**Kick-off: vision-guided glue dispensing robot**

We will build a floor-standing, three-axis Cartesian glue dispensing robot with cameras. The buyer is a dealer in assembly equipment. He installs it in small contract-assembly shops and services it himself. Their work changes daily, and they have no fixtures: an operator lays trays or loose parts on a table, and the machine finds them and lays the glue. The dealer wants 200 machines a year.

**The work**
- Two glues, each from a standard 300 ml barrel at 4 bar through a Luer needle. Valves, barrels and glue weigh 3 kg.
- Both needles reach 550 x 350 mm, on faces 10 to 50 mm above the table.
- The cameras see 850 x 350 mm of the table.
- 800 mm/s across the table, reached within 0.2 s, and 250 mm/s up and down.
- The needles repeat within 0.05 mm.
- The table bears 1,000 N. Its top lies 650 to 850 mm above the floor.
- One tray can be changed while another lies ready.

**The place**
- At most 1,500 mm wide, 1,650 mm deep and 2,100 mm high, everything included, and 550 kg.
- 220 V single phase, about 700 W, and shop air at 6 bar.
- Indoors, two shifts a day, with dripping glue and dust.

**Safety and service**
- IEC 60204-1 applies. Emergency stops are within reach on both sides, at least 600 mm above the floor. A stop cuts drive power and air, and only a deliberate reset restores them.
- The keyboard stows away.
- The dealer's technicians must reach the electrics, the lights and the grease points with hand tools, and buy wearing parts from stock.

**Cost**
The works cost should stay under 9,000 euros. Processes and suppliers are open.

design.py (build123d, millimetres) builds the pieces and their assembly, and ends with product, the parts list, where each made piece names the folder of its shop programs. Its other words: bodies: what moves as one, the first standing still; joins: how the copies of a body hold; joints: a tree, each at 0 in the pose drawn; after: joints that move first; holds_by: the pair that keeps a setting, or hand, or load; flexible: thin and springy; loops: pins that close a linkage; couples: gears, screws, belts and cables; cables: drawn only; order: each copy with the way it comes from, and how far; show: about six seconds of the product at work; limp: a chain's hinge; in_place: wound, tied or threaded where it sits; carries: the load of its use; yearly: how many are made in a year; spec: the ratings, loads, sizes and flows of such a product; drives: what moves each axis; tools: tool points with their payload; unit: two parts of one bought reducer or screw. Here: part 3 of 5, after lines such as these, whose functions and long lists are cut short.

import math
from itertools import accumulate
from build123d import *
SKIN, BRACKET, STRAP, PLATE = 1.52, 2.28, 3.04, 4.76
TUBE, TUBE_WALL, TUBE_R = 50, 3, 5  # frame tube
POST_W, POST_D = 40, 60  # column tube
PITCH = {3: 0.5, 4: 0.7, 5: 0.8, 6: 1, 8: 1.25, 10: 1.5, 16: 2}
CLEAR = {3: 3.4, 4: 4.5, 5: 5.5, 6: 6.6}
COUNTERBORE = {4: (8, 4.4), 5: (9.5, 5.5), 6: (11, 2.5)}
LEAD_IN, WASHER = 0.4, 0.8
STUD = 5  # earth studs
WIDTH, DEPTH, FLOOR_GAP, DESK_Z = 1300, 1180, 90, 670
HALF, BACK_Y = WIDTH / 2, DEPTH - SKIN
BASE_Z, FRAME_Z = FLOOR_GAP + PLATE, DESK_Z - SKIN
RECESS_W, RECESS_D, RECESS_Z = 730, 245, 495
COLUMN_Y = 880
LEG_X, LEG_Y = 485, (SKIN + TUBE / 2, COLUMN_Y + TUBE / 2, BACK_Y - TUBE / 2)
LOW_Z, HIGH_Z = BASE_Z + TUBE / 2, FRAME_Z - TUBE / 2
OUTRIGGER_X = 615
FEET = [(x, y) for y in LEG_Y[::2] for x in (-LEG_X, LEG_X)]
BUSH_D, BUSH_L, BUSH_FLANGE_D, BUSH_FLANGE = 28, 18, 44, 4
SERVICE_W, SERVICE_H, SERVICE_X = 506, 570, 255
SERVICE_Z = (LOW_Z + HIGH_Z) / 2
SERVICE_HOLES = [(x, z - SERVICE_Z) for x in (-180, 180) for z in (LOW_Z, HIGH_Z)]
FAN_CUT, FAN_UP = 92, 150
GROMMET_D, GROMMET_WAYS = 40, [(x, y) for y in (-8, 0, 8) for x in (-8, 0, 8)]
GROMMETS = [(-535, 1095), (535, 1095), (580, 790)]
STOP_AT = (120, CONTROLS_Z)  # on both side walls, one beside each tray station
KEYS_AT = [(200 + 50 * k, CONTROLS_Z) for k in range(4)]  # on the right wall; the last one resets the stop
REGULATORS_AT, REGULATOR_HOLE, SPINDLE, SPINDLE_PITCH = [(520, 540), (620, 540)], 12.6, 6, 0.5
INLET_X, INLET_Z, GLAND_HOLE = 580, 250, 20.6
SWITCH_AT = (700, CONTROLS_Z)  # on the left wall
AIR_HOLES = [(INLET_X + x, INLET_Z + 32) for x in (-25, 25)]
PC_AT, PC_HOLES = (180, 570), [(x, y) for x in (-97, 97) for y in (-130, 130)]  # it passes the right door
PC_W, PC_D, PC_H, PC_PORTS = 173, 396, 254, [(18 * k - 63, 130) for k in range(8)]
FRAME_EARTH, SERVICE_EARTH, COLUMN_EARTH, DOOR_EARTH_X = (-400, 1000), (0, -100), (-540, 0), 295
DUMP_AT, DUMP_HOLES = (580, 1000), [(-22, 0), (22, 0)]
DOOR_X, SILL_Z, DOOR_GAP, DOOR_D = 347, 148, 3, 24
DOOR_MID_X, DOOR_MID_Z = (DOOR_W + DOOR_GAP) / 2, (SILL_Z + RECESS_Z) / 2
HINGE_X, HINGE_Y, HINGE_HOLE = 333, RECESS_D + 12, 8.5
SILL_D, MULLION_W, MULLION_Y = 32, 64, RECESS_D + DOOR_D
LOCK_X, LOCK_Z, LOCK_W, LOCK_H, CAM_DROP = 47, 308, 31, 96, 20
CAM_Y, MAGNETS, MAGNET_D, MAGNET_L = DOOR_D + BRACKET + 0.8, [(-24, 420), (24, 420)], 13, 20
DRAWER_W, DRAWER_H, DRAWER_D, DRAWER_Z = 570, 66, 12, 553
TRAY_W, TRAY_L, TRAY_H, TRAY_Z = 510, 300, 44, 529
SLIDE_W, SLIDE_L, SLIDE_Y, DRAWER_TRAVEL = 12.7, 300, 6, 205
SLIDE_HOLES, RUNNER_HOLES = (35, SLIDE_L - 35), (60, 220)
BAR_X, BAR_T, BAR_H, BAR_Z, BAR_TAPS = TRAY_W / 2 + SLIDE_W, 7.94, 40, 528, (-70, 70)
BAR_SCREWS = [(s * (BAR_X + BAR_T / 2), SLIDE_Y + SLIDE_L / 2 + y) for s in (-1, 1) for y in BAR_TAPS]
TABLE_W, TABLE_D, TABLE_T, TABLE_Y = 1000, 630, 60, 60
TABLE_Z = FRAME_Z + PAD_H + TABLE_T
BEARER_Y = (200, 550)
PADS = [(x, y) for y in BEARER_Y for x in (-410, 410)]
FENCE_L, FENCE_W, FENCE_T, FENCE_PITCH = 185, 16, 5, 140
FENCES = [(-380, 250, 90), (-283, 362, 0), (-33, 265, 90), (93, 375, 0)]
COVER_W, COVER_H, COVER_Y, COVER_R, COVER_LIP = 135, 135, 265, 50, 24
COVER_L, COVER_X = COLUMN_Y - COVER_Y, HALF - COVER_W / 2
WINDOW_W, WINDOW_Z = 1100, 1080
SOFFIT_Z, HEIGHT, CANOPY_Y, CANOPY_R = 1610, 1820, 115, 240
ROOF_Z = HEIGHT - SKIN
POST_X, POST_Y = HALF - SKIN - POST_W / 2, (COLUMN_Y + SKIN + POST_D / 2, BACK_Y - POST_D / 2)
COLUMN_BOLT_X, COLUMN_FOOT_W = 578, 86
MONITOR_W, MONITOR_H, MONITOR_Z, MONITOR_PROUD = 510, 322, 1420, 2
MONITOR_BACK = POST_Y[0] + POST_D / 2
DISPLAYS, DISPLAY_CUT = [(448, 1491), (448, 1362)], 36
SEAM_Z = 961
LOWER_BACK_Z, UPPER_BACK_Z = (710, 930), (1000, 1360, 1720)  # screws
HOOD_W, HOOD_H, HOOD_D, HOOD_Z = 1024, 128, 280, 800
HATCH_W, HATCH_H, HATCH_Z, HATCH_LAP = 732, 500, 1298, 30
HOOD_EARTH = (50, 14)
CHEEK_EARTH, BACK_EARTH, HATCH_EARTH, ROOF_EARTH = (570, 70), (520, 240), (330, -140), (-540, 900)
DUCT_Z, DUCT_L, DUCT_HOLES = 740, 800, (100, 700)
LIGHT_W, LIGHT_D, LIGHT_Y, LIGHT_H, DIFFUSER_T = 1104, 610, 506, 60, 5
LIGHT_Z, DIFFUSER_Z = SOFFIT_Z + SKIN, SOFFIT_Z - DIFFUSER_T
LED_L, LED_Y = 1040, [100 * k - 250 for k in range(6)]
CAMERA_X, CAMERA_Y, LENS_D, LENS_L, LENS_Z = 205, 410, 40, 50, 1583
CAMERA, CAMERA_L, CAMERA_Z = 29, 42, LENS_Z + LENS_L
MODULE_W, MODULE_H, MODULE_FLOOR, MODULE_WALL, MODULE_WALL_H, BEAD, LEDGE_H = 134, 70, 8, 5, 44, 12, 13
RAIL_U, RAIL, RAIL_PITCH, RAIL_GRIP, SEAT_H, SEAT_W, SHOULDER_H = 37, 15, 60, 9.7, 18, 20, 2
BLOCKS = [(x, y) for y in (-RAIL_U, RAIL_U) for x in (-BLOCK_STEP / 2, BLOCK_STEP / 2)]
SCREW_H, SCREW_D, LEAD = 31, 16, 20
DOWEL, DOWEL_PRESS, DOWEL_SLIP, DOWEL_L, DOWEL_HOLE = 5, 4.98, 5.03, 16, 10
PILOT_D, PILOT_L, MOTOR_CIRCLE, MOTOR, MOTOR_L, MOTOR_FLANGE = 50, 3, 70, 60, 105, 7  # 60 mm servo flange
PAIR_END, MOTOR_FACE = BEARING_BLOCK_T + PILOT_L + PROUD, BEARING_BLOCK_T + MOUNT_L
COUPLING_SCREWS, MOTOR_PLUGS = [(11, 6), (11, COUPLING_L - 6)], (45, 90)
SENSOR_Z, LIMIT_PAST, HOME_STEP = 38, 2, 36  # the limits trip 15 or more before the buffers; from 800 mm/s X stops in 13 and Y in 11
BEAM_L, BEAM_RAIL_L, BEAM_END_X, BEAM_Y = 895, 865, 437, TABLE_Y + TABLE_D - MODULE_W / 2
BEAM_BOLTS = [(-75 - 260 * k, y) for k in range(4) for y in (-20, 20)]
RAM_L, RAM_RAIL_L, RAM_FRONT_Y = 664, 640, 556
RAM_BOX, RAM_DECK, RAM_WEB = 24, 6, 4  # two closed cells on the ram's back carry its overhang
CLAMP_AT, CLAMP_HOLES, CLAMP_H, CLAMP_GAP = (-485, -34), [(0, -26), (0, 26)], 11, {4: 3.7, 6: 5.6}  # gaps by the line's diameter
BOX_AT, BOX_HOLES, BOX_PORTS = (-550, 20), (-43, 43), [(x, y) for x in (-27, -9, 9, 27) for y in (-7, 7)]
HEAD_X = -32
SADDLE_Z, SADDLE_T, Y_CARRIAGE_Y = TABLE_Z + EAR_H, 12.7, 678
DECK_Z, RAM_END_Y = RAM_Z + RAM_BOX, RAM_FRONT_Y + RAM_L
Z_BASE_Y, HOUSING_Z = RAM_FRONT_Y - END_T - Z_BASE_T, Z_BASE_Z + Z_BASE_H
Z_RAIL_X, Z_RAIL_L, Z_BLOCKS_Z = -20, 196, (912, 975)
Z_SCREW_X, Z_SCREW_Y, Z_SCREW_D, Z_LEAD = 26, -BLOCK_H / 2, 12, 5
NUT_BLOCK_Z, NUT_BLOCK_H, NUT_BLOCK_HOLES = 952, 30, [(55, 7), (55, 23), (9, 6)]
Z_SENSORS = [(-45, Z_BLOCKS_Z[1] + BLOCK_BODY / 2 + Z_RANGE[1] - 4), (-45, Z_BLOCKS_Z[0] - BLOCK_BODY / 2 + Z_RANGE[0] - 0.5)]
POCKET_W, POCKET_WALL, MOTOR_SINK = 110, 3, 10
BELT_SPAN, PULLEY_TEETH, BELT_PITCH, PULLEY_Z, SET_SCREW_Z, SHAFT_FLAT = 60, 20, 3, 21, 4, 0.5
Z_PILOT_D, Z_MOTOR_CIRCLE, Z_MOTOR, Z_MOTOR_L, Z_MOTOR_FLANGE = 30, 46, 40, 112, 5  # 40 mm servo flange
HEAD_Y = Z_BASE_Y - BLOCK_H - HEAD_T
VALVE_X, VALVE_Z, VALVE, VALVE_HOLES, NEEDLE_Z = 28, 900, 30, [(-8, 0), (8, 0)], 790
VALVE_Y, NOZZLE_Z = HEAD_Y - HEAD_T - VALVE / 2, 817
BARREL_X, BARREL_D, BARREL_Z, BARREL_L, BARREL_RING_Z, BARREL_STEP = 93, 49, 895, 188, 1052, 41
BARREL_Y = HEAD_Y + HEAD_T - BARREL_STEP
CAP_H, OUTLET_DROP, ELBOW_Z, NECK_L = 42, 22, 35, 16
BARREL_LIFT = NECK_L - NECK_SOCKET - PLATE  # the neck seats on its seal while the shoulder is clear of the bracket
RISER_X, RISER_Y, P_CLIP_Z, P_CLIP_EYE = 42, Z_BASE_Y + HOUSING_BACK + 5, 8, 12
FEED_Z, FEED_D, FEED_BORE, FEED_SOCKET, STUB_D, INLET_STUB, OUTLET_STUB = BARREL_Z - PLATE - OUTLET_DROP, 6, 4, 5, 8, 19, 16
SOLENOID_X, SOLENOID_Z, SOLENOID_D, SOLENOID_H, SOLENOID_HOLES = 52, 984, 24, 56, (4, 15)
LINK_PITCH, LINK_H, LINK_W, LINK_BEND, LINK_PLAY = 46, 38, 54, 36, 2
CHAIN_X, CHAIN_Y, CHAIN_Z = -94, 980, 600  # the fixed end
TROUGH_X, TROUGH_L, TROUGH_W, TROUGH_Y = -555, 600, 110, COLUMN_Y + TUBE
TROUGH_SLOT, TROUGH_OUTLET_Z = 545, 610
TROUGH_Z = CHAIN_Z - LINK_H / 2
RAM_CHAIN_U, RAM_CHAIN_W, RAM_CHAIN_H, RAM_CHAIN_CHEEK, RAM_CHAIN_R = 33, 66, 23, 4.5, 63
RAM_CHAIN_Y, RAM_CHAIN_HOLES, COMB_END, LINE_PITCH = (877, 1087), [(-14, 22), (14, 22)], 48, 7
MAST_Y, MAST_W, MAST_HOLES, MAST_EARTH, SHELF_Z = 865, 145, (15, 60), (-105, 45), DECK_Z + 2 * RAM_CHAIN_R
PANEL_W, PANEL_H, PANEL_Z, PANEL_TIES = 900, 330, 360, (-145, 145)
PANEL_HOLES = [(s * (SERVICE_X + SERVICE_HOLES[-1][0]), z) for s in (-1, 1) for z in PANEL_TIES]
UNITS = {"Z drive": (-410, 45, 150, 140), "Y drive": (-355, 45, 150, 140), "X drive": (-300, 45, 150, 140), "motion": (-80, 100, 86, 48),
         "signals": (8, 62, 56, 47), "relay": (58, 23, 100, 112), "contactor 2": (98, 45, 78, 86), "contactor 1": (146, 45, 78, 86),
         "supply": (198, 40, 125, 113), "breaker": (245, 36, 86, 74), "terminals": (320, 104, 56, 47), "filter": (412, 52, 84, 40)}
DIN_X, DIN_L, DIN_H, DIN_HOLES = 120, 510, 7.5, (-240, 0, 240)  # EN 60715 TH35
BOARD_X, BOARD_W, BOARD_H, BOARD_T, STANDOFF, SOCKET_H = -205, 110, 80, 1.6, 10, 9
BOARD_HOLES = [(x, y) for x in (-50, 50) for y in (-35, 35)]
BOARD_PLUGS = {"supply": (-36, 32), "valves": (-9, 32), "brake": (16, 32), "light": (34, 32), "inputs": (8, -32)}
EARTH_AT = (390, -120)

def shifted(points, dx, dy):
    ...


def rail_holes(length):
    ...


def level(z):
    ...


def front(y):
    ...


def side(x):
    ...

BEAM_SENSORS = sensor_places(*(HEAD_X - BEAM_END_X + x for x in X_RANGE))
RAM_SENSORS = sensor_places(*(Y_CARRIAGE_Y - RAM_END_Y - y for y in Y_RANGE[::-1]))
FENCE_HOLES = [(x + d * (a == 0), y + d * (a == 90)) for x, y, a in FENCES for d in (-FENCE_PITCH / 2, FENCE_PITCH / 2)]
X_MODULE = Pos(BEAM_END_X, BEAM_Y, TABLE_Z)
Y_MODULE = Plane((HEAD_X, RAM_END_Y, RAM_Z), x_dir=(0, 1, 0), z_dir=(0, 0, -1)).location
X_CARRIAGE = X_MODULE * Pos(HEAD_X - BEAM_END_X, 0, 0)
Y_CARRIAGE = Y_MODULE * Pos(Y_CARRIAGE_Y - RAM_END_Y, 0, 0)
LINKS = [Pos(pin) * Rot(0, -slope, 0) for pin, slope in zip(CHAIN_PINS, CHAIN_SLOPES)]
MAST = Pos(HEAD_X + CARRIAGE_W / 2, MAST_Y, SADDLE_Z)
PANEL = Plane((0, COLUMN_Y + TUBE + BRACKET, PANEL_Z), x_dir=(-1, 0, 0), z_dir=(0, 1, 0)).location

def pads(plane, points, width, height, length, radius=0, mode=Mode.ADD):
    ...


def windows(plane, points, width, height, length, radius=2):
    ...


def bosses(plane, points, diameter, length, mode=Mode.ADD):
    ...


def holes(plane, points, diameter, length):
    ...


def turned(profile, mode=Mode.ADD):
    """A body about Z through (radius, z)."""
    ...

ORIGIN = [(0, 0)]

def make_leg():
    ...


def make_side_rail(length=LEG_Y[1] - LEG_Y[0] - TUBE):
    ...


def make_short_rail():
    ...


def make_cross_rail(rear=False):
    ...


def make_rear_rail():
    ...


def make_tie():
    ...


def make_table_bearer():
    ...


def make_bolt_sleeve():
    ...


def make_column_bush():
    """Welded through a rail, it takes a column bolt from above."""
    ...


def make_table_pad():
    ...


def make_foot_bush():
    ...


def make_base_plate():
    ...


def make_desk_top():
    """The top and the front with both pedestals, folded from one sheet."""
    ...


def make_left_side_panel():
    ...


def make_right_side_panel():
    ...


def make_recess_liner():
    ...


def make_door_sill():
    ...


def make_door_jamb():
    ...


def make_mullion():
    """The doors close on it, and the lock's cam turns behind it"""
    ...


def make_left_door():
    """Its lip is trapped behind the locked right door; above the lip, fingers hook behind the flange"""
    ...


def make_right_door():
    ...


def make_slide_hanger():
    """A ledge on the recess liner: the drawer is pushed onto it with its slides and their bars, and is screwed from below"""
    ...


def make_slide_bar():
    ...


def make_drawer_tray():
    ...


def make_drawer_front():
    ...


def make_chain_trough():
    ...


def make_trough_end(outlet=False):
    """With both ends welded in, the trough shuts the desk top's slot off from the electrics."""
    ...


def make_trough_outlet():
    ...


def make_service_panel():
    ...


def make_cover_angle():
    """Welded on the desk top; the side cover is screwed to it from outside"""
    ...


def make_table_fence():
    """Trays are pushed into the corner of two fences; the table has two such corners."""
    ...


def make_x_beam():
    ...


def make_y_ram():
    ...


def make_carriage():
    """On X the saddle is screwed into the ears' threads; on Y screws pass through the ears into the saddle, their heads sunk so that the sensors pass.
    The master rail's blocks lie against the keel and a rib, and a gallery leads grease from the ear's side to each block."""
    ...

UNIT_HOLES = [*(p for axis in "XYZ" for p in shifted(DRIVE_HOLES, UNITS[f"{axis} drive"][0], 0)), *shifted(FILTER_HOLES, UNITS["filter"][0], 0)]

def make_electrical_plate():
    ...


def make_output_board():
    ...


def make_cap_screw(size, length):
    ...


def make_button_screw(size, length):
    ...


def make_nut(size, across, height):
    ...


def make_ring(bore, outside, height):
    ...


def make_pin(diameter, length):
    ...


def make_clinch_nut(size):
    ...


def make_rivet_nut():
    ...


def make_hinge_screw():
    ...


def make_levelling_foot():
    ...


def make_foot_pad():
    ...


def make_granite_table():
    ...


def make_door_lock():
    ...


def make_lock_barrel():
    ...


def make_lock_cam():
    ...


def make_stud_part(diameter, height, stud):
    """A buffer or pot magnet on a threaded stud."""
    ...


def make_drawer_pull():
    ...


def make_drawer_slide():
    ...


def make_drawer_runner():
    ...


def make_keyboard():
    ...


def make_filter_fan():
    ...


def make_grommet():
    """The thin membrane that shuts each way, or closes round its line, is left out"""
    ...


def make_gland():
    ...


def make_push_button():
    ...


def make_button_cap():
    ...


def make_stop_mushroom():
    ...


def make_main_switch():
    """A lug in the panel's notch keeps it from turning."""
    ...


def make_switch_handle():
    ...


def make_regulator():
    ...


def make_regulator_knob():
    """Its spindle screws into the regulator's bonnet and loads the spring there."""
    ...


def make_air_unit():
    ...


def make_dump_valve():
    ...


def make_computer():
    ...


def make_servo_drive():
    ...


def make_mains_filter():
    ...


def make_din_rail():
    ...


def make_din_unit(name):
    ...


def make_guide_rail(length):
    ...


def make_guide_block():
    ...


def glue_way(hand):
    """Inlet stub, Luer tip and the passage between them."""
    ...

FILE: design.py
def make_needle_valve_body():
    with BuildPart() as part:
        turned([(0, NOZZLE_Z - VALVE_Z), (4.5, NOZZLE_Z - VALVE_Z), (4.5, -56), (11, -48), (11, -28), (13, -28), (13, -18), (10, -18), (10, -8), (5, -8), (5, 0), (0, 0)])
        glue_way(-1)
    return part.part


def make_air_elbow():
    with BuildPart() as part:
        bosses(front(0), ORIGIN, 9, 9)
        bosses(front(0), ORIGIN, 5, -5)
        bosses(level(-6), [(0, -9)], 11, 17)
        holes(level(11), [(0, -9)], 4, -10)
    return part.part


def make_micro_valve_frame():
    with BuildPart() as part:
        pads(level(-68), ORIGIN, VALVE + 4, VALVE, 81, 2)
        windows(front(0), [(0, -32)], 16, 72, VALVE / 2, 0)
        holes(level(-68), ORIGIN, 13, 81)
        holes(side(0), [(0, FEED_Z - VALVE_Z)], STUB_D, VALVE)
        holes(front(VALVE / 2), VALVE_HOLES, 4, 8)
    return part.part


def make_micro_valve_body():
    with BuildPart() as part:
        turned([(0, NOZZLE_Z - VALVE_Z), (5, NOZZLE_Z - VALVE_Z), (9, -78), (9, -68), (6.5, -68), (6.5, 13), (12, 13), (12, 62), (5, 62), (5, 85), (3, 85), (3, 95), (0, 95)])
        glue_way(1)
    return part.part


def make_micro_valve_knob():
    with BuildPart() as part:
        turned([(0, 97), (3, 97), (3, 85), (7, 85), (7, 115, 3), (0, 115)])
    return part.part


def make_needle():
    tip = NEEDLE_Z - NOZZLE_Z
    with BuildPart() as part:
        turned([(0.42, tip), (0.635, tip), (0.635, -14), (2.5, -14), (4, -2), (4, 0), (2, 0), (2, -7), (0.42, -10)])
    return part.part


def make_solenoid_valve():
    with BuildPart() as part:
        pads(Plane.XY, [(0, -SOLENOID_D / 2)], 15, SOLENOID_D, SOLENOID_H, 2)
        holes(front(0), [(0, z) for z in SOLENOID_HOLES], CLEAR[3], SOLENOID_D)
    return part.part


# ---------------------------------------------------------------- Places


def on_wall(hand, at):
    """A place (y, z) on the desk's left or right wall, with Z outward and Y up."""
    return Plane((hand * HALF, *at), x_dir=(0, hand, 0), z_dir=(hand, 0, 0)).location


FLIP, ABOUT = Rot(180, 0, 0), Rot(0, 0, 180)
HANDS = (-1, 1)
MODULES, CARRIAGES, LENGTHS = (X_MODULE, Y_MODULE), (X_CARRIAGE, Y_CARRIAGE), (BEAM_L, RAM_L)
Z_UNIT = Pos(HEAD_X, Z_BASE_Y, 0)
HOUSING = Z_UNIT * Pos(0, 0, HOUSING_Z)
Z_SCREW = HOUSING * Pos(Z_SCREW_X, Z_SCREW_Y, 0)
Z_MOTOR_AT = Z_SCREW * Pos(0, BELT_SPAN, MOTOR_SINK)
Z_NUT = Z_UNIT * Pos(Z_SCREW_X, Z_SCREW_Y, NUT_BLOCK_Z + NUT_BLOCK_H)
Z_RAIL = Z_UNIT * Plane((Z_RAIL_X, 0, 0), x_dir=(0, 0, 1), z_dir=(0, -1, 0)).location
HEAD = Pos(HEAD_X, HEAD_Y, 0)
VALVES = [Pos(HEAD_X + s * VALVE_X, VALVE_Y, VALVE_Z) for s in HANDS]
BARREL_SEATS = [Pos(HEAD_X + s * BARREL_X, BARREL_Y, BARREL_Z) for s in HANDS]
BARRELS = [seat * Pos(0, 0, BARREL_LIFT) for seat in BARREL_SEATS]
CAMERAS = [Pos(s * CAMERA_X, CAMERA_Y, CAMERA_Z) for s in HANDS]
SIDE_COVERS = [Pos(s * COVER_X, COVER_Y, DESK_Z) for s in HANDS]
COVER_ANGLES = [Pos(s * (HALF - SKIN), COVER_Y + COVER_L / 2, DESK_Z) * Rot(0, 0, 90 + 90 * s) for s in HANDS]
SERVICE_PANELS = [Pos(s * SERVICE_X, BACK_Y, SERVICE_Z) for s in HANDS]
SLIDES = [Pos(s * TRAY_W / 2, SLIDE_Y, DRAWER_Z) * Rot(0, 90 - 90 * s, 0) for s in HANDS]
SLIDE_BARS = [Pos(s * BAR_X, SLIDE_Y + SLIDE_L / 2, BAR_Z) * Rot(0, 0, 90 - 90 * s) for s in HANDS]
STOPS, KEYS, SWITCH = [on_wall(s, STOP_AT) for s in HANDS], [on_wall(1, at) for at in KEYS_AT], on_wall(-1, SWITCH_AT)
TROUGH = Pos(TROUGH_X, TROUGH_Y, TROUGH_Z)
TROUGH_GROMMET = side(TROUGH_X + TROUGH_L + SKIN).location * Pos(CHAIN_Y, TROUGH_OUTLET_Z)
RAM_CHAIN_ENDS = [Pos(HEAD_X + RAM_CHAIN_U, y, z) for y, z in zip(RAM_CHAIN_Y, (SHELF_Z, DECK_Z))]
CLAMP, JUNCTION = (Y_MODULE * Pos(*at, -RAM_BOX) * FLIP for at in (CLAMP_AT, BOX_AT))
CHAIN_ENDS = [LINKS[0] * FLIP, LINKS[-1]]
SENSORS = [*(m * Plane((x, MODULE_W / 2, SENSOR_Z), x_dir=(-1, 0, 0), z_dir=(0, 1, 0)).location for m, xs in zip(MODULES, (BEAM_SENSORS, RAM_SENSORS)) for x in xs),
           *(Z_UNIT * front(0).location * Pos(*at) * Rot(0, 0, -90) for at in Z_SENSORS)]
LIGHT, DUCT = Pos(0, LIGHT_Y, LIGHT_Z), Pos(POST_W / 2 - POST_X, POST_Y[1], DUCT_Z)
P_CLIPS = [Pos(HEAD_X + s * RISER_X, RISER_Y, HOUSING_Z + P_CLIP_Z) * Rot(0, 90 - 90 * s, 0) for s in HANDS]
BACK_HOLES = [(s * POST_X, z) for s in HANDS for z in LOWER_BACK_Z + UPPER_BACK_Z]
# Where each earth stud stands, on a spot kept bare of powder, and the sheet's thickness
EARTHS = {"Electrical plate-1": (PANEL * Pos(*EARTH_AT), BRACKET), "Base plate-1": (Pos(*FRAME_EARTH, BASE_Z), PLATE),
          "Monitor bracket-1": (Pos(0, MONITOR_BACK + BRACKET, MONITOR_Z) * front(0).location * Pos(*COLUMN_EARTH) * FLIP, BRACKET),
          **{f"{name} door-1": (Pos(s * DOOR_EARTH_X, HINGE_Y, SILL_Z + DOOR_GAP + SKIN), SKIN) for name, s in zip(("Left", "Right"), HANDS)},
          **{f"Service panel-{k + 1}": (panel * front(0).location * Pos(*SERVICE_EARTH), SKIN) for k, panel in enumerate(SERVICE_PANELS)},
          **{f"Outer cheek-{k + 1}": (Pos(0, COVER_Y, DESK_Z) * on_wall(s, CHEEK_EARTH) * Pos(0, 0, -SKIN) * FLIP, SKIN) for k, s in enumerate(HANDS)},
          "Hood wall-1": (Pos(0, DEPTH, HOOD_Z) * side(HOOD_W / 2).location * Pos(*HOOD_EARTH) * FLIP, SKIN),
          "Upper back panel-1": (Pos(0, 0, SEAM_Z) * front(BACK_Y).location * Pos(*BACK_EARTH), SKIN),
          "Hatch-1": (Pos(0, 0, HATCH_Z) * front(DEPTH).location * Pos(*HATCH_EARTH), SKIN),
          "Roof-1": (Pos(0, CANOPY_Y, ROOF_Z) * Pos(*ROOF_EARTH) * FLIP, SKIN),
          "Chain mast-1": (MAST * Pos(*MAST_EARTH, SHELF_Z - SADDLE_Z), PLATE)}
COLUMN_BOLTS = [(s * COLUMN_BOLT_X, y) for s in HANDS for y in LEG_Y[1:]]


def on(plane, points, frame=Location(), turn=Location()):
    """A place at each point of a plane, with Z along its normal."""
    return [frame * plane.location * Pos(*p) * turn for p in points]


def on_screw(frame, x):
    """A place on a module's ball screw, with Z toward the motor."""
    return frame * side(x).location * Pos(0, SCREW_H)


def each(frames, plane, points, turn=Location()):
    return [place for frame in frames for place in on(plane, points, frame, turn)]


def put_at(places, piece):
    return [place * piece for place in places]


# ---------------------------------------------------------------- Cables and air lines


def spot(frame, x=0, y=0, z=0):
    return (frame * Pos(x, y, z)).position


def route(body, corners, radius):
    """Points and directions along straight runs with round corners."""
    points = [Vector(c) for c in corners]
    ways = [(b - a).normalized() for a, b in zip(points, points[1:])]
    run = [[body, points[0], ways[0]]]
    for point, a, b in zip(points[1:], ways, ways[1:]):
        back = radius * math.tan(math.radians(a.get_angle(b)) / 2)
        run += [[body, point - a * back, a], [body, point + b * back, b]]
    return run + [[body, points[-1], ways[-1]]]


def cable(diameter, colour, *runs):
    return {"d": diameter, "finish": f"{colour} plastic", "through": [[body, [round(v, 2) for v in Vector(at)], [round(v, 3) for v in Vector(way).normalized()]] for run in runs for body, at, way in run]}


def lead(diameter, colour, corners, body="frame"):
    return cable(diameter, colour, route(body, corners, 3.5 * diameter))


def pair(diameter, corners):
    """Plus and minus side by side."""
    return [lead(diameter, colour, [Vector(c) + Vector(s, s, s) * (diameter / 2) for c in corners]) for s, colour in zip(HANDS, ("red", "black"))]


def terminal(unit, along, out, lane):
    """From a unit's upper or lower face to the height lane."""
    x, _, height, _ = UNITS[unit]
    start = spot(PANEL, x + along, math.copysign(height / 2, lane - PANEL_Z), out)
    return [start, Vector(start.X, start.Y, lane)]


def board_terminal(name, lane, out=40):
    x, y = BOARD_PLUGS[name]
    knee = spot(PANEL, BOARD_X + x, y, out)
    return [spot(PANEL, BOARD_X + x, y, STANDOFF - BRACKET + BOARD_T + SOCKET_H), knee, Vector(knee.X, knee.Y, lane)]


def earth_lug(sheet, out):
    return [spot(EARTHS[sheet][0], z=z - EARTHS[sheet][1]) for z in (16, out)]


def regulator_port(k, port, x):
    y, z = REGULATORS_AT[k]
    return [(HALF - SKIN - 53, y, z + 11 * port), (x, y, z + 11 * port)]


def dump_port(k, z):
    x, y = DUMP_AT
    return [(x, y + 12 * k - 24, BASE_Z + 52), (x, y + 12 * k - 24, z)]


def computer_port(k, y):
    x, z = shifted(PC_PORTS, PC_AT[0], BASE_Z)[k]
    return [(x, PC_AT[1] + PC_D / 2 + 8, z), (x, y, z)]


def box_port(k, rise=22):
    return [spot(JUNCTION, *BOX_PORTS[k], 24), spot(JUNCTION, *BOX_PORTS[k], 24 + rise)]


def grommet_way(n, k, *heights):
    x, y = shifted(GROMMET_WAYS, *GROMMETS[n])[k]
    return [Vector(x, y, z) for z in heights]


def through_chain(k, diameter, source):
    """From the desk through the trough's grommet and the X drag chain."""
    across, up = (9 * (k // 2 - 1.5), 12 * (k % 2 - 0.5)) if k < 8 else (0, 0)
    inlet = [spot(TROUGH_GROMMET, *GROMMET_WAYS[k][::-1], z) for z in (60, -12)]
    return route("frame", [*source, *inlet], 3 * diameter) + [[body, spot(link, LINK_PITCH / 2, across, up), Plane(link).x_dir] for body, link in zip(CHAIN_BODIES, LINKS)]


def moving_line(k, diameter, colour, source, ram_end, head_end=()):
    """Through both drag chains onto the ram; all but the Y motor's cables turn forward there and pass the clamp."""
    (fixed, moving), lane, middle = RAM_CHAIN_ENDS, LINE_PITCH * (k - 3.5), RAM_CHAIN_H / 2
    x, back_x, deck = spot(moving, lane).X, spot(CLAMP, 0, lane + LINE_PITCH).X, DECK_Z + CLAMP_GAP[diameter] / 2
    chain, bend = through_chain(k, diameter, source), spot(moving).Y + COMB_END + 22 + LINE_PITCH * k
    mast = [["saddle", (x - 35, chain[-1][1].Y, SHELF_Z + 4 + 12 * (k % 2)), (1, 0, 0)], *(["saddle", spot(fixed, lane, y, z), (0, -1, 0)] for y, z in ((COMB_END, 7), (0, middle)))]
    back = [(x, bend, deck), (back_x, bend, deck), (back_x, spot(CLAMP).Y - 30, deck)] if k < 6 else [(x, RAM_END_Y + 45, deck)]
    ram = [["ram", spot(moving, lane, 0, middle), (0, 1, 0)], *route("ram", [spot(moving, lane, COMB_END, 7), *back, *ram_end], 3 * diameter)]
    return cable(diameter, colour, chain, mast, ram, head_end)


def ram_chain():
    """The links between the ram chain's two ends are drawn as the edges of their side bands"""
    edges = [(s * (RAM_CHAIN_W - RAM_CHAIN_CHEEK) / 2, RAM_CHAIN_H / 2 + k * (RAM_CHAIN_H - RAM_CHAIN_CHEEK) / 2) for s in HANDS for k in HANDS]
    return [cable(RAM_CHAIN_CHEEK, "black", [[body, spot(end, u, -8, z), (0, way, 0)] for body, end, way in zip(("saddle", "ram"), RAM_CHAIN_ENDS, HANDS)]) for u, z in edges]


def over_lid(x, apex, end):
    """A loop from behind the belt housing down onto the head."""
    return [["head", (HEAD_X + x, (end.Y + RISER_Y) / 2, apex), (end.X - HEAD_X - x, -80, 0)], ["head", end, (0, 0, -1)]]


def riser(hand, dx, dy):
    """Up through a P clip behind the belt housing."""
    return [(HEAD_X + hand * RISER_X + dx, RISER_Y + dy, HOUSING_Z + z) for z in (-30, 50)]


def solenoid_port(hand, y):
    return spot(HEAD, hand * SOLENOID_X, -y, SOLENOID_Z + SOLENOID_H)


def motor_plug(module, k, out):
    return [spot(module, MOTOR_FACE + MOTOR_PLUGS[k], MOTOR / 2 + 12 + d, SCREW_H) for d in (0, out)]

def axis_lines():
    def round_trough(unit, along, out, lane, x):
        start = terminal(unit, along, out, lane)
        return [*start, (x, start[1].Y, lane), (x, CHAIN_Y, TROUGH_OUTLET_Z)]

    caps = [spot(b, z=BARREL_L + CAP_H) for b in BARRELS]
    z_plugs = [[spot(Z_MOTOR_AT, -70, 50, -z), spot(Z_MOTOR_AT, -70, 0, -z), spot(Z_MOTOR_AT, -Z_MOTOR / 2 - 10, 0, -z)] for z in MOTOR_PLUGS]
    lug, tails = earth_lug("Chain mast-1", 32), [spot(sensor, 0, -20, 3.5) for sensor in SENSORS]
    lines = [
        moving_line(0, 4, "blue", [*regulator_port(0, 1, 540), (540, CHAIN_Y - 14, 570)], riser(-1, -2, -1), over_lid(-72, 1158, caps[0])),
        moving_line(1, 4, "black", [*regulator_port(1, 1, 548), (548, CHAIN_Y - 8, 576)], riser(1, -1.5, 0), over_lid(58, 1195, caps[1])),
        moving_line(2, 4, "white", dump_port(0, 584), riser(-1, 2, -1), over_lid(-42, 1132, solenoid_port(-1, 13))),
        moving_line(3, 6, "grey", round_trough("signals", -24, 25, 500, 150), [spot(JUNCTION, 0, 60, 10), spot(JUNCTION, 0, 15, 10)]),
        moving_line(4, 6, "black", terminal("Z drive", -10, 56, 604), z_plugs[0]),
        moving_line(5, 6, "black", terminal("Z drive", 10, 62, 594), z_plugs[1]),
        moving_line(6, 6, "black", terminal("Y drive", -10, 70, 604), motor_plug(Y_MODULE, 0, 30)[::-1]),
        moving_line(7, 6, "black", terminal("Y drive", 10, 78, 594), motor_plug(Y_MODULE, 1, 40)[::-1]),
        cable(3, "green", through_chain(8, 3, round_trough("terminals", 46, 30, 508, 170)), route("saddle", [lug[1] + (-8, 35, 0), *lug[::-1]], 10))]
    for k in range(2):
        plug, drive = motor_plug(X_MODULE, k, 40), terminal("X drive", 20 * k - 10, 78 + 12 * k, 560 + 10 * k)
        way = grommet_way(2, 3 + 2 * k, plug[0].Z, drive[1].Z)
        lines.append(lead(6, "black", [*plug, *way, (way[1].X, drive[1].Y, drive[1].Z), *drive[::-1]]))
    for k, start in enumerate(tails[:3]):
        way, z = grommet_way(1, 3 * k, DESK_Z + 18, 560), DESK_Z + 4
        floor = [(start.X, start.Y, z), (start.X, 730 - 6 * k, z), (480 - 5 * k, 730 - 6 * k, z), (480 - 5 * k, way[0].Y, z)]
        lines.append(lead(3, "grey", [start, *floor, *way, *terminal("motion", 30 + 6 * k, 30, 560)[::-1]]))
    for k, start in enumerate(tails[3:5]):
        port = box_port(2 * k + 2)
        lines.append(lead(3, "grey", [start, (start.X, start.Y, port[1].Z), *port[::-1]], "ram"))
    start, port = tails[5], box_port(6)
    lines.append(lead(3, "grey", [start, start + (0, 0, 14), (start.X, 720, start.Z + 14), (start.X, 720, port[1].Z), *port[::-1]], "ram"))
    start, port = tails[6], box_port(0, 40)
    lines.append(lead(3, "grey", [start, start + (-13, 0, 0), start + (-13, 110, 0), *port[::-1]], "ram"))
    start, port = tails[7], box_port(1)
    lines.append(lead(3, "grey", [start, start + (-13, 0, 0), (start.X - 13, start.Y, port[1].Z), (start.X - 13, port[1].Y, port[1].Z), *port[::-1]], "ram"))
    for k, hand, colour in ((3, -1, "dark grey"), (5, 1, "white")):
        lines.append(cable(3, colour, route("ram", [*box_port(k), *riser(hand, 1 + hand, 1 - hand)], 10), over_lid(48 * hand, 1128, solenoid_port(hand, 5))))
    return lines


def head_lines():
    def tube_through(diameter, colour, *stations):
        return cable(diameter, colour, [["head", at, way] for at, way in stations])

    up, down, left, right = (0, 0, 1), (0, 0, -1), VALVES[0], VALVES[1]
    flank = SOLENOID_X - 7.5
    return [
        tube_through(4, "blue", (solenoid_port(-1, 21), up), (spot(HEAD, -14, -28, 1136), (1, -0.3, 0)), (spot(HEAD, -8, -40, 1060), (-0.25, 0, -1)), (spot(left, 0, -VALVE / 2 - 9, ELBOW_Z + 11), down)),
        tube_through(4, "black", (spot(HEAD, -flank, -20, 1030), (1, 0, 0.3)), (spot(HEAD, -4, -22, 1022), (-0.1, 0, -1)), (spot(left, 5, 0, 63), (-0.2, 0, -1))),
        tube_through(4, "red", (solenoid_port(1, 21), up), (spot(HEAD, 50, -35, 1110), (-0.2, -1, 0)), (spot(HEAD, 44, -49, 1060), (-0.2, 0, -1)), (spot(right, -3, -8.5, 62), (0, 0.1, -1))),
        tube_through(4, "white", (spot(HEAD, -flank, -8, 996), (1, 0, 0)), (spot(HEAD, flank, -8, 996), (1, 0, 0)))]


def column_lines():
    def climb(k, start_z, top):
        """Up through the left grommet and the duct."""
        duct = shifted(GROMMET_WAYS, POST_W / 2 - POST_X + 28, POST_Y[1])[k]
        return [*grommet_way(0, k, start_z, DESK_Z + 22), (*duct, DUCT_Z - 16), (*duct, top)]

    def bond(along, out, way, sheet):
        return lead(3, "green", [*terminal("terminals", along, out, way[0].Z), *way, *earth_lug(sheet, 40)[::-1]])

    def from_computer(k, top):
        port, rise = computer_port(k, 815 + 10 * k), climb(k, BASE_Z + 130, top)
        return [*port, (rise[0].X, *port[1][1:]), *rise]

    def to_monitor(x):
        return [(x, 1020, 1575), (x, 1020, MONITOR_Z + 95), (x, MONITOR_BACK, MONITOR_Z + 95)]

    ends = [spot(LIGHT, -LED_L / 2, y, LIGHT_H - 2.2) for y in LED_Y]
    lines = [lead(5, "black", [*from_computer(k, 1725), spot(c, -80, 0, 1725 - CAMERA_Z), spot(c, z=1725 - CAMERA_Z), spot(c, z=CAMERA_L + 8)]) for k, c in enumerate(CAMERAS)]
    lines += [lead(6, "black", from_computer(2, 1575) + to_monitor(-60)),
              lead(5, "black", terminal("terminals", -10, 25, 470) + climb(3, 470, 1575) + to_monitor(-100)),
              *pair(2, [*board_terminal("light", 520), *climb(4, 520, ends[-1].Z), ends[-1] - (66, -3, 0), ends[-1] + (0, 3, 0)])]
    for a, b in zip(ends, ends[1:]):
        lines += pair(2, [a + (0, 3, 0), a + (-15, 3, 0), b + (-15, -3, 0), b + (0, -3, 0)])
    ways = {"Monitor bracket-1": [*climb(6, 440, MONITOR_Z), (COLUMN_EARTH[0], POST_Y[1], MONITOR_Z)], "Roof-1": climb(7, 446, 1700),
            "Outer cheek-1": [*grommet_way(0, 8, 452, DESK_Z + 30), (-525, COLUMN_Y - 25, DESK_Z + 30)],
            "Outer cheek-2": [Vector(-300, 1100, 458), (560, 1100, 458), *grommet_way(2, 7, 458, DESK_Z + 30)],
            "Hood wall-1": [Vector(-300, 1106, 464), *grommet_way(1, 7, 464, DESK_Z + 30), (HOOD_W / 2 - 40, BACK_Y - 12, DESK_Z + 60), (HOOD_W / 2 - 40, BACK_Y - 12, HOOD_Z + HOOD_EARTH[1])],
            **{sheet: [Vector(-300, 1112, z), *grommet_way(1, k, z, DESK_Z + 30), (x, 1090, DESK_Z + 80), (x, 1090, WINDOW_Z + 40)]
               for sheet, k, z, x in (("Hatch-1", 1, 470, 584), ("Upper back panel-1", 4, 476, 590))}}
    lines += [bond(15 + 5 * k, 12, way, sheet) for k, (sheet, way) in enumerate(ways.items())]
    backs = [Vector(x, COLUMN_Y + 28, z) for x, z in DISPLAYS]
    lines.append(lead(3, "grey", [*terminal("motion", 20, 30, 530), *climb(5, 530, 1585), (backs[0].X - 10, 1040, 1585), backs[0] + (-10, 80, 12), backs[0] + (-10, 0, 12)]))
    lines.append(lead(3, "grey", [backs[0] + (-10, 0, -10), backs[0] + (-10, 20, -10), backs[1] + (-10, 20, 10), backs[1] + (-10, 0, 10)]))
    for k, back in enumerate(backs):
        (x, y), wall = shifted(GROMMET_WAYS, *GROMMETS[1])[2 + 3 * k], 596 + 6 * k
        port = regulator_port(k, 0, x + 14 * k - 14)
        lines.append(lead(4, "blue", [*port, (x, y, port[1][2]), (x, y, DESK_Z + 25), (wall, y, DESK_Z + 70), (wall, back.Y + 20, WINDOW_Z), (wall, back.Y + 20, back.Z), back + (6, 20, 0), back + (6, 0, 0)]))
    return lines


def desk_lines():
    def jumper(diameter, colour, start, end):
        return lead(diameter, colour, start + end[::-1])

    def under_plate(k, unit, along):
        port, end = computer_port(k, 830), terminal(unit, along, 28, 160)
        return [*port, (*port[1][:2], 160), (port[1][0], end[1].Y - 50, 160), *end[::-1]]

    def behind(control, across, x, z):
        """From a control's back inward, and down to the height z."""
        start = spot(control, across, 0, -50)
        return [start, Vector(x, start.Y, start.Z), Vector(x, start.Y, z)]

    drives, breaker = [f"{axis} drive" for axis in "XYZ"], terminal("breaker", 0, 40, 545)
    keys = Vector(0, 170, TRAY_Z + 9)
    lines = [
        lead(8, "black", [(-INLET_X, DEPTH + 120, INLET_Z - 60), (-INLET_X, DEPTH + 60, INLET_Z), (-INLET_X, DEPTH - 80, INLET_Z), *behind(SWITCH, -5, -545, INLET_Z)[::-1]]),
        jumper(6, "brown", [*behind(SWITCH, 5, -565, 545), (-565, breaker[1].Y, 545)], breaker),
        jumper(6, "brown", terminal("breaker", 0, 25, 270), terminal("filter", 18, 25, 270)),
        jumper(6, "brown", terminal("filter", 0, 25, 432), terminal("terminals", -24, 25, 432)),
        jumper(5, "brown", terminal("terminals", -38, 30, 255), terminal("supply", 0, 60, 255)),
        jumper(6, "brown", terminal("terminals", -38, 14, 460), terminal("contactor 1", 8, 50, 460)),
        jumper(6, "brown", terminal("contactor 1", 0, 68, 285), terminal("contactor 2", 0, 68, 285)),
        jumper(3, "grey", terminal("contactor 1", -10, 30, 420), terminal("contactor 2", 10, 30, 420)),
        jumper(3, "grey", terminal("contactor 2", -10, 30, 428), terminal("relay", 6, 30, 428)),
        jumper(3, "grey", terminal("relay", -6, 25, 280), terminal("motion", 20, 25, 280)),
        jumper(5, "grey", terminal("signals", -20, 14, 292), terminal("motion", 30, 14, 292)),
        *pair(2.4, terminal("supply", -12, 20, 268) + terminal("signals", 18, 20, 268)[::-1]),
        *pair(2.4, terminal("supply", -10, 85, 450) + terminal("relay", 0, 85, 450)[::-1]),
        *pair(2.4, terminal("supply", 0, 25, 478) + terminal("motion", 8, 25, 478)[::-1]),
        *pair(2.4, terminal("supply", 10, 70, 486) + board_terminal("supply", 486, 70)[::-1]),
        *(line for k in (1, 2) for line in pair(2, terminal("relay", 0, 30 + 10 * k, 285) + terminal(f"contactor {k}", 12, 30 + 10 * k, 285)[::-1])),
        *pair(2, terminal("relay", 0, 95, 215) + dump_port(3, 215)[::-1]),
        jumper(5, "grey", terminal("motion", -44, 30, 290), board_terminal("inputs", 290)),
        jumper(3, "grey", terminal("Z drive", 12, 84, 205), [p + Vector(-5, 0, 0) for p in board_terminal("inputs", 205, 84)]),
        jumper(4, "grey", board_terminal("valves", 494), terminal("signals", 0, 30, 494)),
        jumper(3, "grey", board_terminal("brake", 440, 60), terminal("relay", 0, 60, 440)),
        jumper(3, "grey", terminal("relay", 0, 40, 510), terminal("Z drive", -10, 40, 510)),
        lead(8, "grey", under_plate(4, "motion", 40)),
        lead(6, "black", under_plate(3, "terminals", -20)),
        lead(8, "blue", [(INLET_X, DEPTH + 40, INLET_Z), *dump_port(4, INLET_Z)[::-1]]),
        cable(3, "black", [["drawer", keys, (0, 1, 0)], ["drawer", keys + (0, 120, 24), (0, 1, 0)]], route("frame", [(50, 420, 420), (50, 420, 380), (50, 830, 380), *computer_port(6, 830)[::-1]], 12))]
    for k, sheet in enumerate(("Electrical plate-1", "Base plate-1", "Service panel-1", "Service panel-2")):
        lug = earth_lug(sheet, 40)
        lines.append(jumper(3, "green", lug, terminal("terminals", 44 - 5 * k, 25, lug[1].Z)))
    for s, name in zip(HANDS, ("left door", "right door")):
        lug, end = earth_lug(f"{name.capitalize()}-1", 30), terminal("terminals", 20 + 3 * s, 24 + 4 * s, 175)
        lines.append(cable(3, "green", route(name, lug, 10), route("frame", [(s * 400, 330, 250), (s * 400, 330, 175), (s * 400, end[1].Y, 175), *end[::-1]], 10)))
    for k, drive in enumerate(drives):
        lines.append(jumper(6, "brown", terminal("contactor 2", -15 + 8 * k, 68, 520 + 8 * k), terminal(drive, -10, 110, 520 + 8 * k)))
        lines.append(jumper(6, "grey", terminal("motion", -30 + 14 * k, 20, 250 - 8 * k), terminal(drive, 12, 60, 250 - 8 * k)))
    for k in range(2):
        port, feed = regulator_port(k, -1, 560 + 8 * k), dump_port(k + 1, 480 + 8 * k)
        lines.append(lead(4, "blue", [*feed, (port[1][0], 800, port[1][2]), *port[::-1]]))
    inputs = [("relay", 6, 20), ("relay", -6, 20), *(("motion", 8 * k - 32, 30) for k in range(3)), ("relay", -6, 30)]
    for k, (control, end) in enumerate(zip(STOPS + KEYS, (terminal(*at, 552) for at in inputs))):
        x = 513 + 5 * k if k else -525
        lines.append(lead(4, "yellow" if k < 2 else "grey", [*behind(control, 0, x, 570), (x, end[1].Y + 5 * k, 570), *end[::-1]]))
    for k, panel in enumerate(SERVICE_PANELS):
        hub = spot(panel, 0, SKIN - 40, FAN_UP)
        lines += pair(2, [hub, hub - (0, 30, 0), *terminal("supply", 10 - 20 * k, 98, hub.Z)[::-1]])
    return lines


CHAIN_BODIES = ["frame", *(f"chain link {k}" for k in range(1, len(LINKS) - 1)), "saddle"]


# ---------------------------------------------------------------- Words for the product


def copies(name, count, batch=0):
    """The batch-th run of count copies of a piece."""
    return [f"{name}-{count * batch + k}" for k in range(1, count + 1)]


def made(material, finish, *names):
    return {name: {"folder": name.lower().replace(" ", "_"), "material": material, "finish": finish} for name in names}


def bought(name, material, finish, grams=None, threads=()):
    return {"bought": name, "material": material, "finish": finish, **({"grams": grams} if grams else {}), **({"threads": list(threads)} if threads else {})}


def threads(plane, points, size, length, male=False, pitch=None):
    return [{"male": male, "d": size, "pitch": pitch or PITCH[size], "from": plane.from_local_coords((*p, 0)), "to": plane.from_local_coords((*p, length))} for p in points]


def joined(kind, first, second):
    """Joins pair by pair; the shorter list repeats."""
    first, second = ([side] if isinstance(side, str) else side for side in (first, second))
    return [[first[k % len(first)], second[k % len(second)], kind] for k in range(max(len(first), len(second)))]


UP, DOWN, AHEAD, BEHIND, LEFT, RIGHT = (0, 0, 1), (0, 0, -1), (0, -1, 0), (0, 1, 0), (-1, 0, 0), (1, 0, 0)


def put(names, way=None, travel=40):
    return {"put": [names] if isinstance(names, str) else names, **({"from": way, "travel": travel} if way else {})}


def via(names, *moves):
    return {**put(names), "path": [move for move in moves if any(move)]}


def through_desk(name, x, y, rise, back=0):
    """The way from a place inside the desk along the side wall and out at the rear opening."""
    wall, lane = math.copysign(560, x), LEG_Y[2] - 50
    return via(name, (0, 0, rise), (0, back, 0), (wall - x, 0, 0), (0, lane - y - back, 0), (-wall / 3.5, 0, 0), (0, 200, 0))


def group(name, steps, way, travel):
    return [{"group": name, "steps": steps}, put(f"@{name}", way, travel)]


def earth_set(sheet):
    return [f"Earth {name}-{list(EARTHS).index(sheet) + 1}" for name in ("stud", "washer", "nut")]


def earthed(sheet):
    """A sheet with its stud pressed in from behind, and the washer and nut on it."""
    out = Plane(EARTHS[sheet][0]).z_dir
    return [put(sheet), *(put(name, tuple(way)) for name, way in zip(earth_set(sheet), (-out, out, out)))]


def module_parts(k):
    """The copies on the body, on the carriage and on the screw of module k."""
    axis, rail_screws = "XY"[k], 2 * len(rail_holes((BEAM_RAIL_L, RAM_RAIL_L)[k]))

    def batch(**counts):
        return [c for name, count in counts.items() for c in copies(name.replace("_", " "), count, k)]

    return ([("X beam-1", "Y ram-1")[k], f"{axis} cover-1", *copies(f"{axis} guide rail", 2), *copies(f"{axis} rail screw", rail_screws),
             *batch(End_plate=1, Bearing_block=1, Bearing_retainer=1, Motor_mount=1, Servo_motor=1, Fixed_bearing_outer=1, Idler_bearing_outer=1, Buffer=4, Block_dowel=4, Limit_sensor=3,
                    Sensor_screw=3, Bearing_block_screw=4, End_plate_screw=4, Retainer_screw=4, Motor_screw=4, Cover_screw=4)],
            batch(Carriage=1, Ball_nut=1, Guide_block=4, Block_screw=16, Nut_screw=4, Grease_nipple=4),
            [f"{axis} ball screw-1", *batch(Fixed_bearing_inner=1, Idler_bearing_inner=1, Circlip=1, Locknut=1, Coupling=1, Coupling_screw=2, Servo_rotor=1)])


def module_order(k, above, drive_end, idle_end, flank):
    """The ball nut is tightened before the end plate goes on, with the carriage run up to the fixed bearing, so that the screw centres it."""
    axis, n, length = "XY"[k], k + 1, LENGTHS[k]

    def end(name, batch, inward, outward):
        return group(f"{axis} {name.lower()}", [put(f"{name}-{n}"), put(copies("Block dowel", 2, batch) + copies("Buffer", 2, batch), inward)], outward, 80)

    return [
        put(copies(f"{axis} guide rail", 2), above, 60), put([c for c in module_parts(k)[0] if "rail screw" in c], above, 60),
        put(copies("Guide block", 4, k), idle_end, length), put(f"Carriage-{n}", above, 60), put(copies("Block screw", 16, k), above),
        put(copies("Grease nipple", 2, 2 * k), [-v for v in flank]), put(copies("Grease nipple", 2, 2 * k + 1), flank),
        put([f"{axis} ball screw-1", f"Ball nut-{n}"], idle_end, length + 80),
        *end("Bearing block", 2 * k, idle_end, drive_end), put(copies("Bearing block screw", 4, k), drive_end, 80),
        put([f"Fixed bearing outer-{n}", f"Fixed bearing inner-{n}"], drive_end, 60), put(f"Locknut-{n}", drive_end),
        put(f"Bearing retainer-{n}", drive_end), put(copies("Retainer screw", 4, k), drive_end), put(copies("Nut screw", 4, k), idle_end, length),
        *end("End plate", 2 * k + 1, drive_end, idle_end), put(copies("End plate screw", 4, k), idle_end),
        put([f"Idler bearing outer-{n}", f"Idler bearing inner-{n}"], idle_end), put(f"Circlip-{n}", idle_end),
        put(f"Coupling-{n}", drive_end), put(f"Coupling screw-{2 * n - 1}", flank, 60),
        put(f"Motor mount-{n}", drive_end, 80), put([f"Servo motor-{n}", f"Servo rotor-{n}"], drive_end, 60), put(copies("Motor screw", 4, k), drive_end, 200),
        put(f"Coupling screw-{2 * n}", flank, 60), put(copies("Limit sensor", 3, k), flank), put(copies("Sensor screw", 3, k), flank), put(f"{axis} cover-1", above), put(copies("Cover screw", 4, k), above)]


if __name__ == "__main__":
    cap = {size: make_cap_screw(*size) for size in [(3, 8), (3, 10), (3, 12), (3, 30), (4, 8), (4, 10), (4, 12), (4, 16), (5, 16), (5, 20), (5, 25), (5, 30), (5, 35), (5, 75), (6, 16), (10, 30), (10, 75)]}
    button = {length: make_button_screw(4, length) for length in (8, 10, 12, 16)}
    clinch, rivet_nut, washer, dowel = make_clinch_nut(4), make_rivet_nut(), make_ring(4.3, 9, WASHER), make_pin(DOWEL, DOWEL_L)
    door_lock, cam, drawer = Pos(LOCK_X, RECESS_D, LOCK_Z), Pos(LOCK_X, RECESS_D, LOCK_Z - CAM_DROP), Pos(0, -DRAWER_D, DRAWER_Z)
    hinges, glands = [(s * HINGE_X, HINGE_Y) for s in HANDS], [(s * INLET_X, INLET_Z) for s in HANDS]
    turn_of = {-1: ABOUT, 1: Location()}
    assembly = Compound(children=[
        Pos(0, 0, FLOOR_GAP) * make_base_plate(),  # Base plate-1
        *put_at(on(level(FLOOR_GAP), FEET), make_foot_bush()),  # Foot bush
        *put_at(on(level(BASE_Z), FEET[:2]) + on(level(BASE_Z), FEET[2:] + [(s * LEG_X, LEG_Y[1]) for s in HANDS], turn=ABOUT), make_leg()),  # Leg
        *put_at([Pos(s * LEG_X, LEG_Y[0] + TUBE / 2, z) for z in (LOW_Z, HIGH_Z) for s in HANDS], make_side_rail()),  # Side rail
        *put_at([Pos(s * x, LEG_Y[1] + TUBE / 2, z) for x, z in ((LEG_X, LOW_Z), (OUTRIGGER_X, HIGH_Z)) for s in HANDS], make_short_rail()),  # Short rail
        *put_at([Pos(0, y, HIGH_Z) for y in LEG_Y[:2]], make_cross_rail()),  # Cross rail
        Pos(0, LEG_Y[2], HIGH_Z) * make_rear_rail(),  # Rear rail-1
        *put_at([*(Pos(0, LEG_Y[1], PANEL_Z + z) for z in PANEL_TIES), Pos(0, LEG_Y[2], LOW_Z)], make_tie()),  # Tie
        *put_at([Pos(0, y, HIGH_Z) for y in BEARER_Y], make_table_bearer()),  # Table bearer
        *put_at(on(level(FRAME_Z - TUBE), PADS), make_bolt_sleeve()),  # Bolt sleeve
        *put_at(on(level(FRAME_Z - TUBE), COLUMN_BOLTS), make_column_bush()),  # Column bush
        *put_at(on(level(FRAME_Z), PADS), make_table_pad()),  # Table pad
        TROUGH * make_chain_trough(),  # Chain trough-1
        TROUGH * Pos(-SKIN, 0, 0) * make_trough_end(),  # Trough end-1
        TROUGH * Pos(TROUGH_L, 0, 0) * make_trough_outlet(),  # Trough outlet-1
        Pos(0, 0, DESK_Z) * make_desk_top(),  # Desk top-1
        Pos(-HALF, 0, BASE_Z) * make_left_side_panel(),  # Left side panel-1
        Pos(HALF, 0, BASE_Z) * make_right_side_panel(),  # Right side panel-1
        Pos(0, 0, BASE_Z) * make_recess_liner(),  # Recess liner-1
        Pos(0, RECESS_D, BASE_Z) * make_door_sill(),  # Door sill-1
        *put_at([Pos(s * DOOR_X, RECESS_D + SKIN / 2, SILL_Z) * turn_of[s] for s in HANDS], make_door_jamb()),  # Door jamb
        Pos(0, MULLION_Y, SILL_Z) * make_mullion(),  # Mullion-1
        *put_at(SLIDE_BARS, make_slide_hanger()),  # Slide hanger
        *put_at(COVER_ANGLES, make_cover_angle()),  # Cover angle
        *put_at(on(Plane.XY, FEET), make_levelling_foot()),  # Levelling foot
        *put_at(on(Plane.XY, FEET), make_foot_pad()),  # Foot pad
        *put_at(on(level(FLOOR_GAP - BUSH_FLANGE - 8), FEET), make_nut(16, 24, 8)),  # Foot nut
        Pos(-DOOR_MID_X, RECESS_D, DOOR_MID_Z) * make_left_door(),  # Left door-1
        Pos(DOOR_MID_X, RECESS_D, DOOR_MID_Z) * make_right_door(),  # Right door-1
        *put_at(on(level(SILL_Z - SKIN), hinges, turn=FLIP) + on(level(RECESS_Z + SKIN), hinges), make_clinch_nut(5)),  # Hinge nut
        *put_at(on(level(SILL_Z), hinges) + on(level(RECESS_Z), hinges, turn=FLIP), make_hinge_screw()),  # Hinge screw
        *put_at(on(level(SILL_Z), hinges), make_ring(8.2, 15, DOOR_GAP)),  # Hinge washer
        door_lock * make_door_lock(),  # Door lock-1
        cam * make_lock_barrel(),  # Lock barrel-1
        cam * make_lock_cam(),  # Lock cam-1
        *put_at(on(front(CAM_Y + 3), ORIGIN, cam, FLIP), washer),  # Cam washer
        *put_at(on(front(CAM_Y + 3.8), ORIGIN, cam, FLIP), button[8]),  # Cam screw
        *put_at(on(front(RECESS_D + SKIN + MAGNET_L), MAGNETS), make_stud_part(MAGNET_D, MAGNET_L, 4)),  # Door magnet
        *put_at(on(front(MULLION_Y), MAGNETS), make_nut(4, 7, 2)),  # Magnet locknut
        *put_at(on(front(MULLION_Y + BRACKET), MAGNETS, turn=FLIP), clinch),  # Mullion nut
        drawer * make_drawer_front(),  # Drawer front-1
        drawer * make_drawer_pull(),  # Drawer pull-1
        Pos(0, SKIN - DRAWER_D, TRAY_Z) * make_drawer_tray(),  # Drawer tray-1
        *put_at(SLIDES, make_drawer_slide()),  # Drawer slide
        *put_at(SLIDES, make_drawer_runner()),  # Drawer runner
        *put_at(SLIDE_BARS, make_slide_bar()),  # Slide bar
        *put_at(each(SLIDES, side(SLIDE_W + BAR_T), [(y, 0) for y in SLIDE_HOLES]), button[12]),  # Slide screw
        *put_at(on(level(BAR_Z - BRACKET), BAR_SCREWS, turn=FLIP), button[10]),  # Slide bar screw
        *put_at(each(SLIDES, side(-SKIN), [(y, 0) for y in RUNNER_HOLES], FLIP), button[8]),  # Thread-locked runner screw
        Pos(0, 100, TRAY_Z + SKIN) * make_keyboard(),  # Keyboard-1
        *put_at(SERVICE_PANELS, make_service_panel()),  # Service panel
        *put_at(each(SERVICE_PANELS, front(SKIN), SERVICE_HOLES, FLIP), button[12]),  # Service screw
        *put_at(each(SERVICE_PANELS, front(0), SERVICE_HOLES, FLIP) + on(level(-BRACKET), PANEL_HOLES, PANEL), rivet_nut),  # Frame rivet nut
        *put_at([p * Pos(0, SKIN, FAN_UP) * ABOUT for p in SERVICE_PANELS], make_filter_fan()),  # Filter fan
        *put_at(on(level(DESK_Z), GROMMETS) + [TROUGH_GROMMET], make_grommet()),  # Grommet
        *put_at(on(front(DEPTH), glands, turn=FLIP), make_gland()),  # Gland
        *put_at(on(front(BACK_Y), glands), make_nut(20, 24, 5)),  # Gland nut
        *put_at(STOPS, make_push_button()),  # Emergency stop button
        *put_at(STOPS, make_stop_mushroom()),  # Stop mushroom
        *put_at(KEYS, make_push_button()),  # Push button
        *put_at(KEYS[:-1], make_button_cap()),  # Button cap
        KEYS[-1] * make_button_cap(),  # Reset cap-1
        SWITCH * make_main_switch(),  # Main switch-1
        SWITCH * make_switch_handle(),  # Switch handle-1
        *put_at(each([*STOPS, *KEYS, SWITCH], level(-SKIN), ORIGIN, FLIP), make_ring(22, 29, 6)),  # Button ring
        *put_at(on(side(HALF), REGULATORS_AT, turn=Rot(0, 0, 90)), make_regulator()),  # Regulator
        *put_at(on(side(HALF), REGULATORS_AT), make_nut(12, 17, 5)),  # Regulator nut
        *put_at(on(side(HALF), REGULATORS_AT), make_regulator_knob()),  # Regulator knob
        Pos(INLET_X, DEPTH + 60, INLET_Z) * make_air_unit(),  # Air unit-1
        *put_at(on(front(BACK_Y), AIR_HOLES), clinch),  # Air unit nut
        *put_at(on(front(DEPTH + 2), AIR_HOLES, turn=FLIP), button[8]),  # Air unit screw
        Pos(*DUMP_AT, BASE_Z) * make_dump_valve(),  # Dump valve-1
        Pos(*PC_AT, BASE_Z) * make_computer(),  # Computer-1
        *put_at(on(level(BASE_Z + 2), shifted(PC_HOLES, *PC_AT)) + on(level(BASE_Z + 4), shifted(DUMP_HOLES, *DUMP_AT)), button[8]),  # Floor screw
        PANEL * make_electrical_plate(),  # Electrical plate-1
        *put_at(on(Plane.XY, PANEL_HOLES, PANEL), button[12]),  # Plate screw
        *put_at([PANEL * Pos(UNITS[f"{axis} drive"][0], 0) for axis in "XYZ"], make_servo_drive()),  # Servo drive
        PANEL * Pos(UNITS["filter"][0], 0) * make_mains_filter(),  # Mains filter-1
        PANEL * Pos(DIN_X, 0) * make_din_rail(),  # DIN rail-1
        *put_at(on(level(4), UNIT_HOLES[:6], PANEL) + on(level(2), UNIT_HOLES[6:], PANEL) + on(level(1), [(DIN_X + x, 0) for x in DIN_HOLES], PANEL), button[10]),  # Unit screw
        *put_at(on(level(-BRACKET), UNIT_HOLES + [(DIN_X + x, 0) for x in DIN_HOLES], PANEL, FLIP), clinch),  # Unit nut
        PANEL * Pos(UNITS["motion"][0], 0) * make_din_unit("motion"),  # Motion terminal-1
        PANEL * Pos(UNITS["relay"][0], 0) * make_din_unit("relay"),  # Safety relay-1
        *put_at([PANEL * Pos(UNITS[f"contactor {k}"][0], 0) for k in (1, 2)], make_din_unit("contactor 1")),  # Contactor
        PANEL * Pos(UNITS["signals"][0], 0) * make_din_unit("signals"),  # Signal row-1
        PANEL * Pos(UNITS["supply"][0], 0) * make_din_unit("supply"),  # Power supply-1
        PANEL * Pos(UNITS["breaker"][0], 0) * make_din_unit("breaker"),  # Breaker-1
        PANEL * Pos(UNITS["terminals"][0], 0) * make_din_unit("terminals"),  # Terminal row-1
        *put_at([at * Pos(0, 0, -sheet) for at, sheet in EARTHS.values()], make_pin(STUD, 16)),  # Earth stud
        *put_at([at for at, _ in EARTHS.values()], make_ring(5.3, 10, 0.6)),  # Earth washer
        *put_at([at * Pos(0, 0, 0.6) for at, _ in EARTHS.values()], make_nut(5, 8, 4.7)),  # Earth nut
        *put_at(on(level(-BRACKET), shifted(BOARD_HOLES, BOARD_X, 0), PANEL), make_ring(3, 4.2, STANDOFF)),  # Standoff
        PANEL * Pos(BOARD_X, 0, STANDOFF - BRACKET) * make_output_board(),  # Output board-1
        *put_at(on(level(STANDOFF - BRACKET + BOARD_T), shifted(BOARD_HOLES, BOARD_X, 0), PANEL), cap[3, 8]),  # Board screw
        Pos(0, TABLE_Y, TABLE_Z) * make_granite_table(),  # Granite table-1
        *put_at(on(level(FRAME_Z - TUBE), PADS, turn=FLIP), make_ring(10.5, 20, 2)),  # Table washer
        *put_at(on(level(FRAME_Z - TUBE - 2), PADS, turn=FLIP), cap[10, 75]),  # Table bolt
        *put_at([Pos(x, y, TABLE_Z) * Rot(0, 0, a) for x, y, a in FENCES], make_table_fence()),  # Table fence
        *put_at(on(level(TABLE_Z + FENCE_T / 2), FENCE_HOLES), button[8]),  # Fence screw
        X_MODULE * make_x_beam(),  # X beam-1
        Y_MODULE * make_y_ram(),  # Y ram-1
        *put_at(on(level(MODULE_FLOOR - COUNTERBORE[6][1]), BEAM_BOLTS, X_MODULE), cap[6, 16]),  # Beam bolt
        *put_at(on(level(SEAT_H), [(-BEAM_L / 2, s * RAIL_U) for s in HANDS], X_MODULE), make_guide_rail(BEAM_RAIL_L)),  # X guide rail
        *put_at(on(level(SEAT_H), [(-RAM_L / 2, s * RAIL_U) for s in HANDS], Y_MODULE), make_guide_rail(RAM_RAIL_L)),  # Y guide rail
        *put_at(on(level(SEAT_H + RAIL_GRIP), [(x - BEAM_L / 2, s * RAIL_U) for s in HANDS for x in rail_holes(BEAM_RAIL_L)], X_MODULE), cap[4, 16]),  # X rail screw
        *put_at(on(level(SEAT_H + RAIL_GRIP), [(x - RAM_L / 2, s * RAIL_U) for s in HANDS for x in rail_holes(RAM_RAIL_L)], Y_MODULE), cap[4, 16]),  # Y rail screw
        *put_at(each(CARRIAGES, level(SEAT_H), BLOCKS) + [Z_RAIL * Pos(z, 0, 0) for z in Z_BLOCKS_Z], make_guide_block()),  # Guide block
        *put_at(CARRIAGES, make_carriage()),  # Carriage
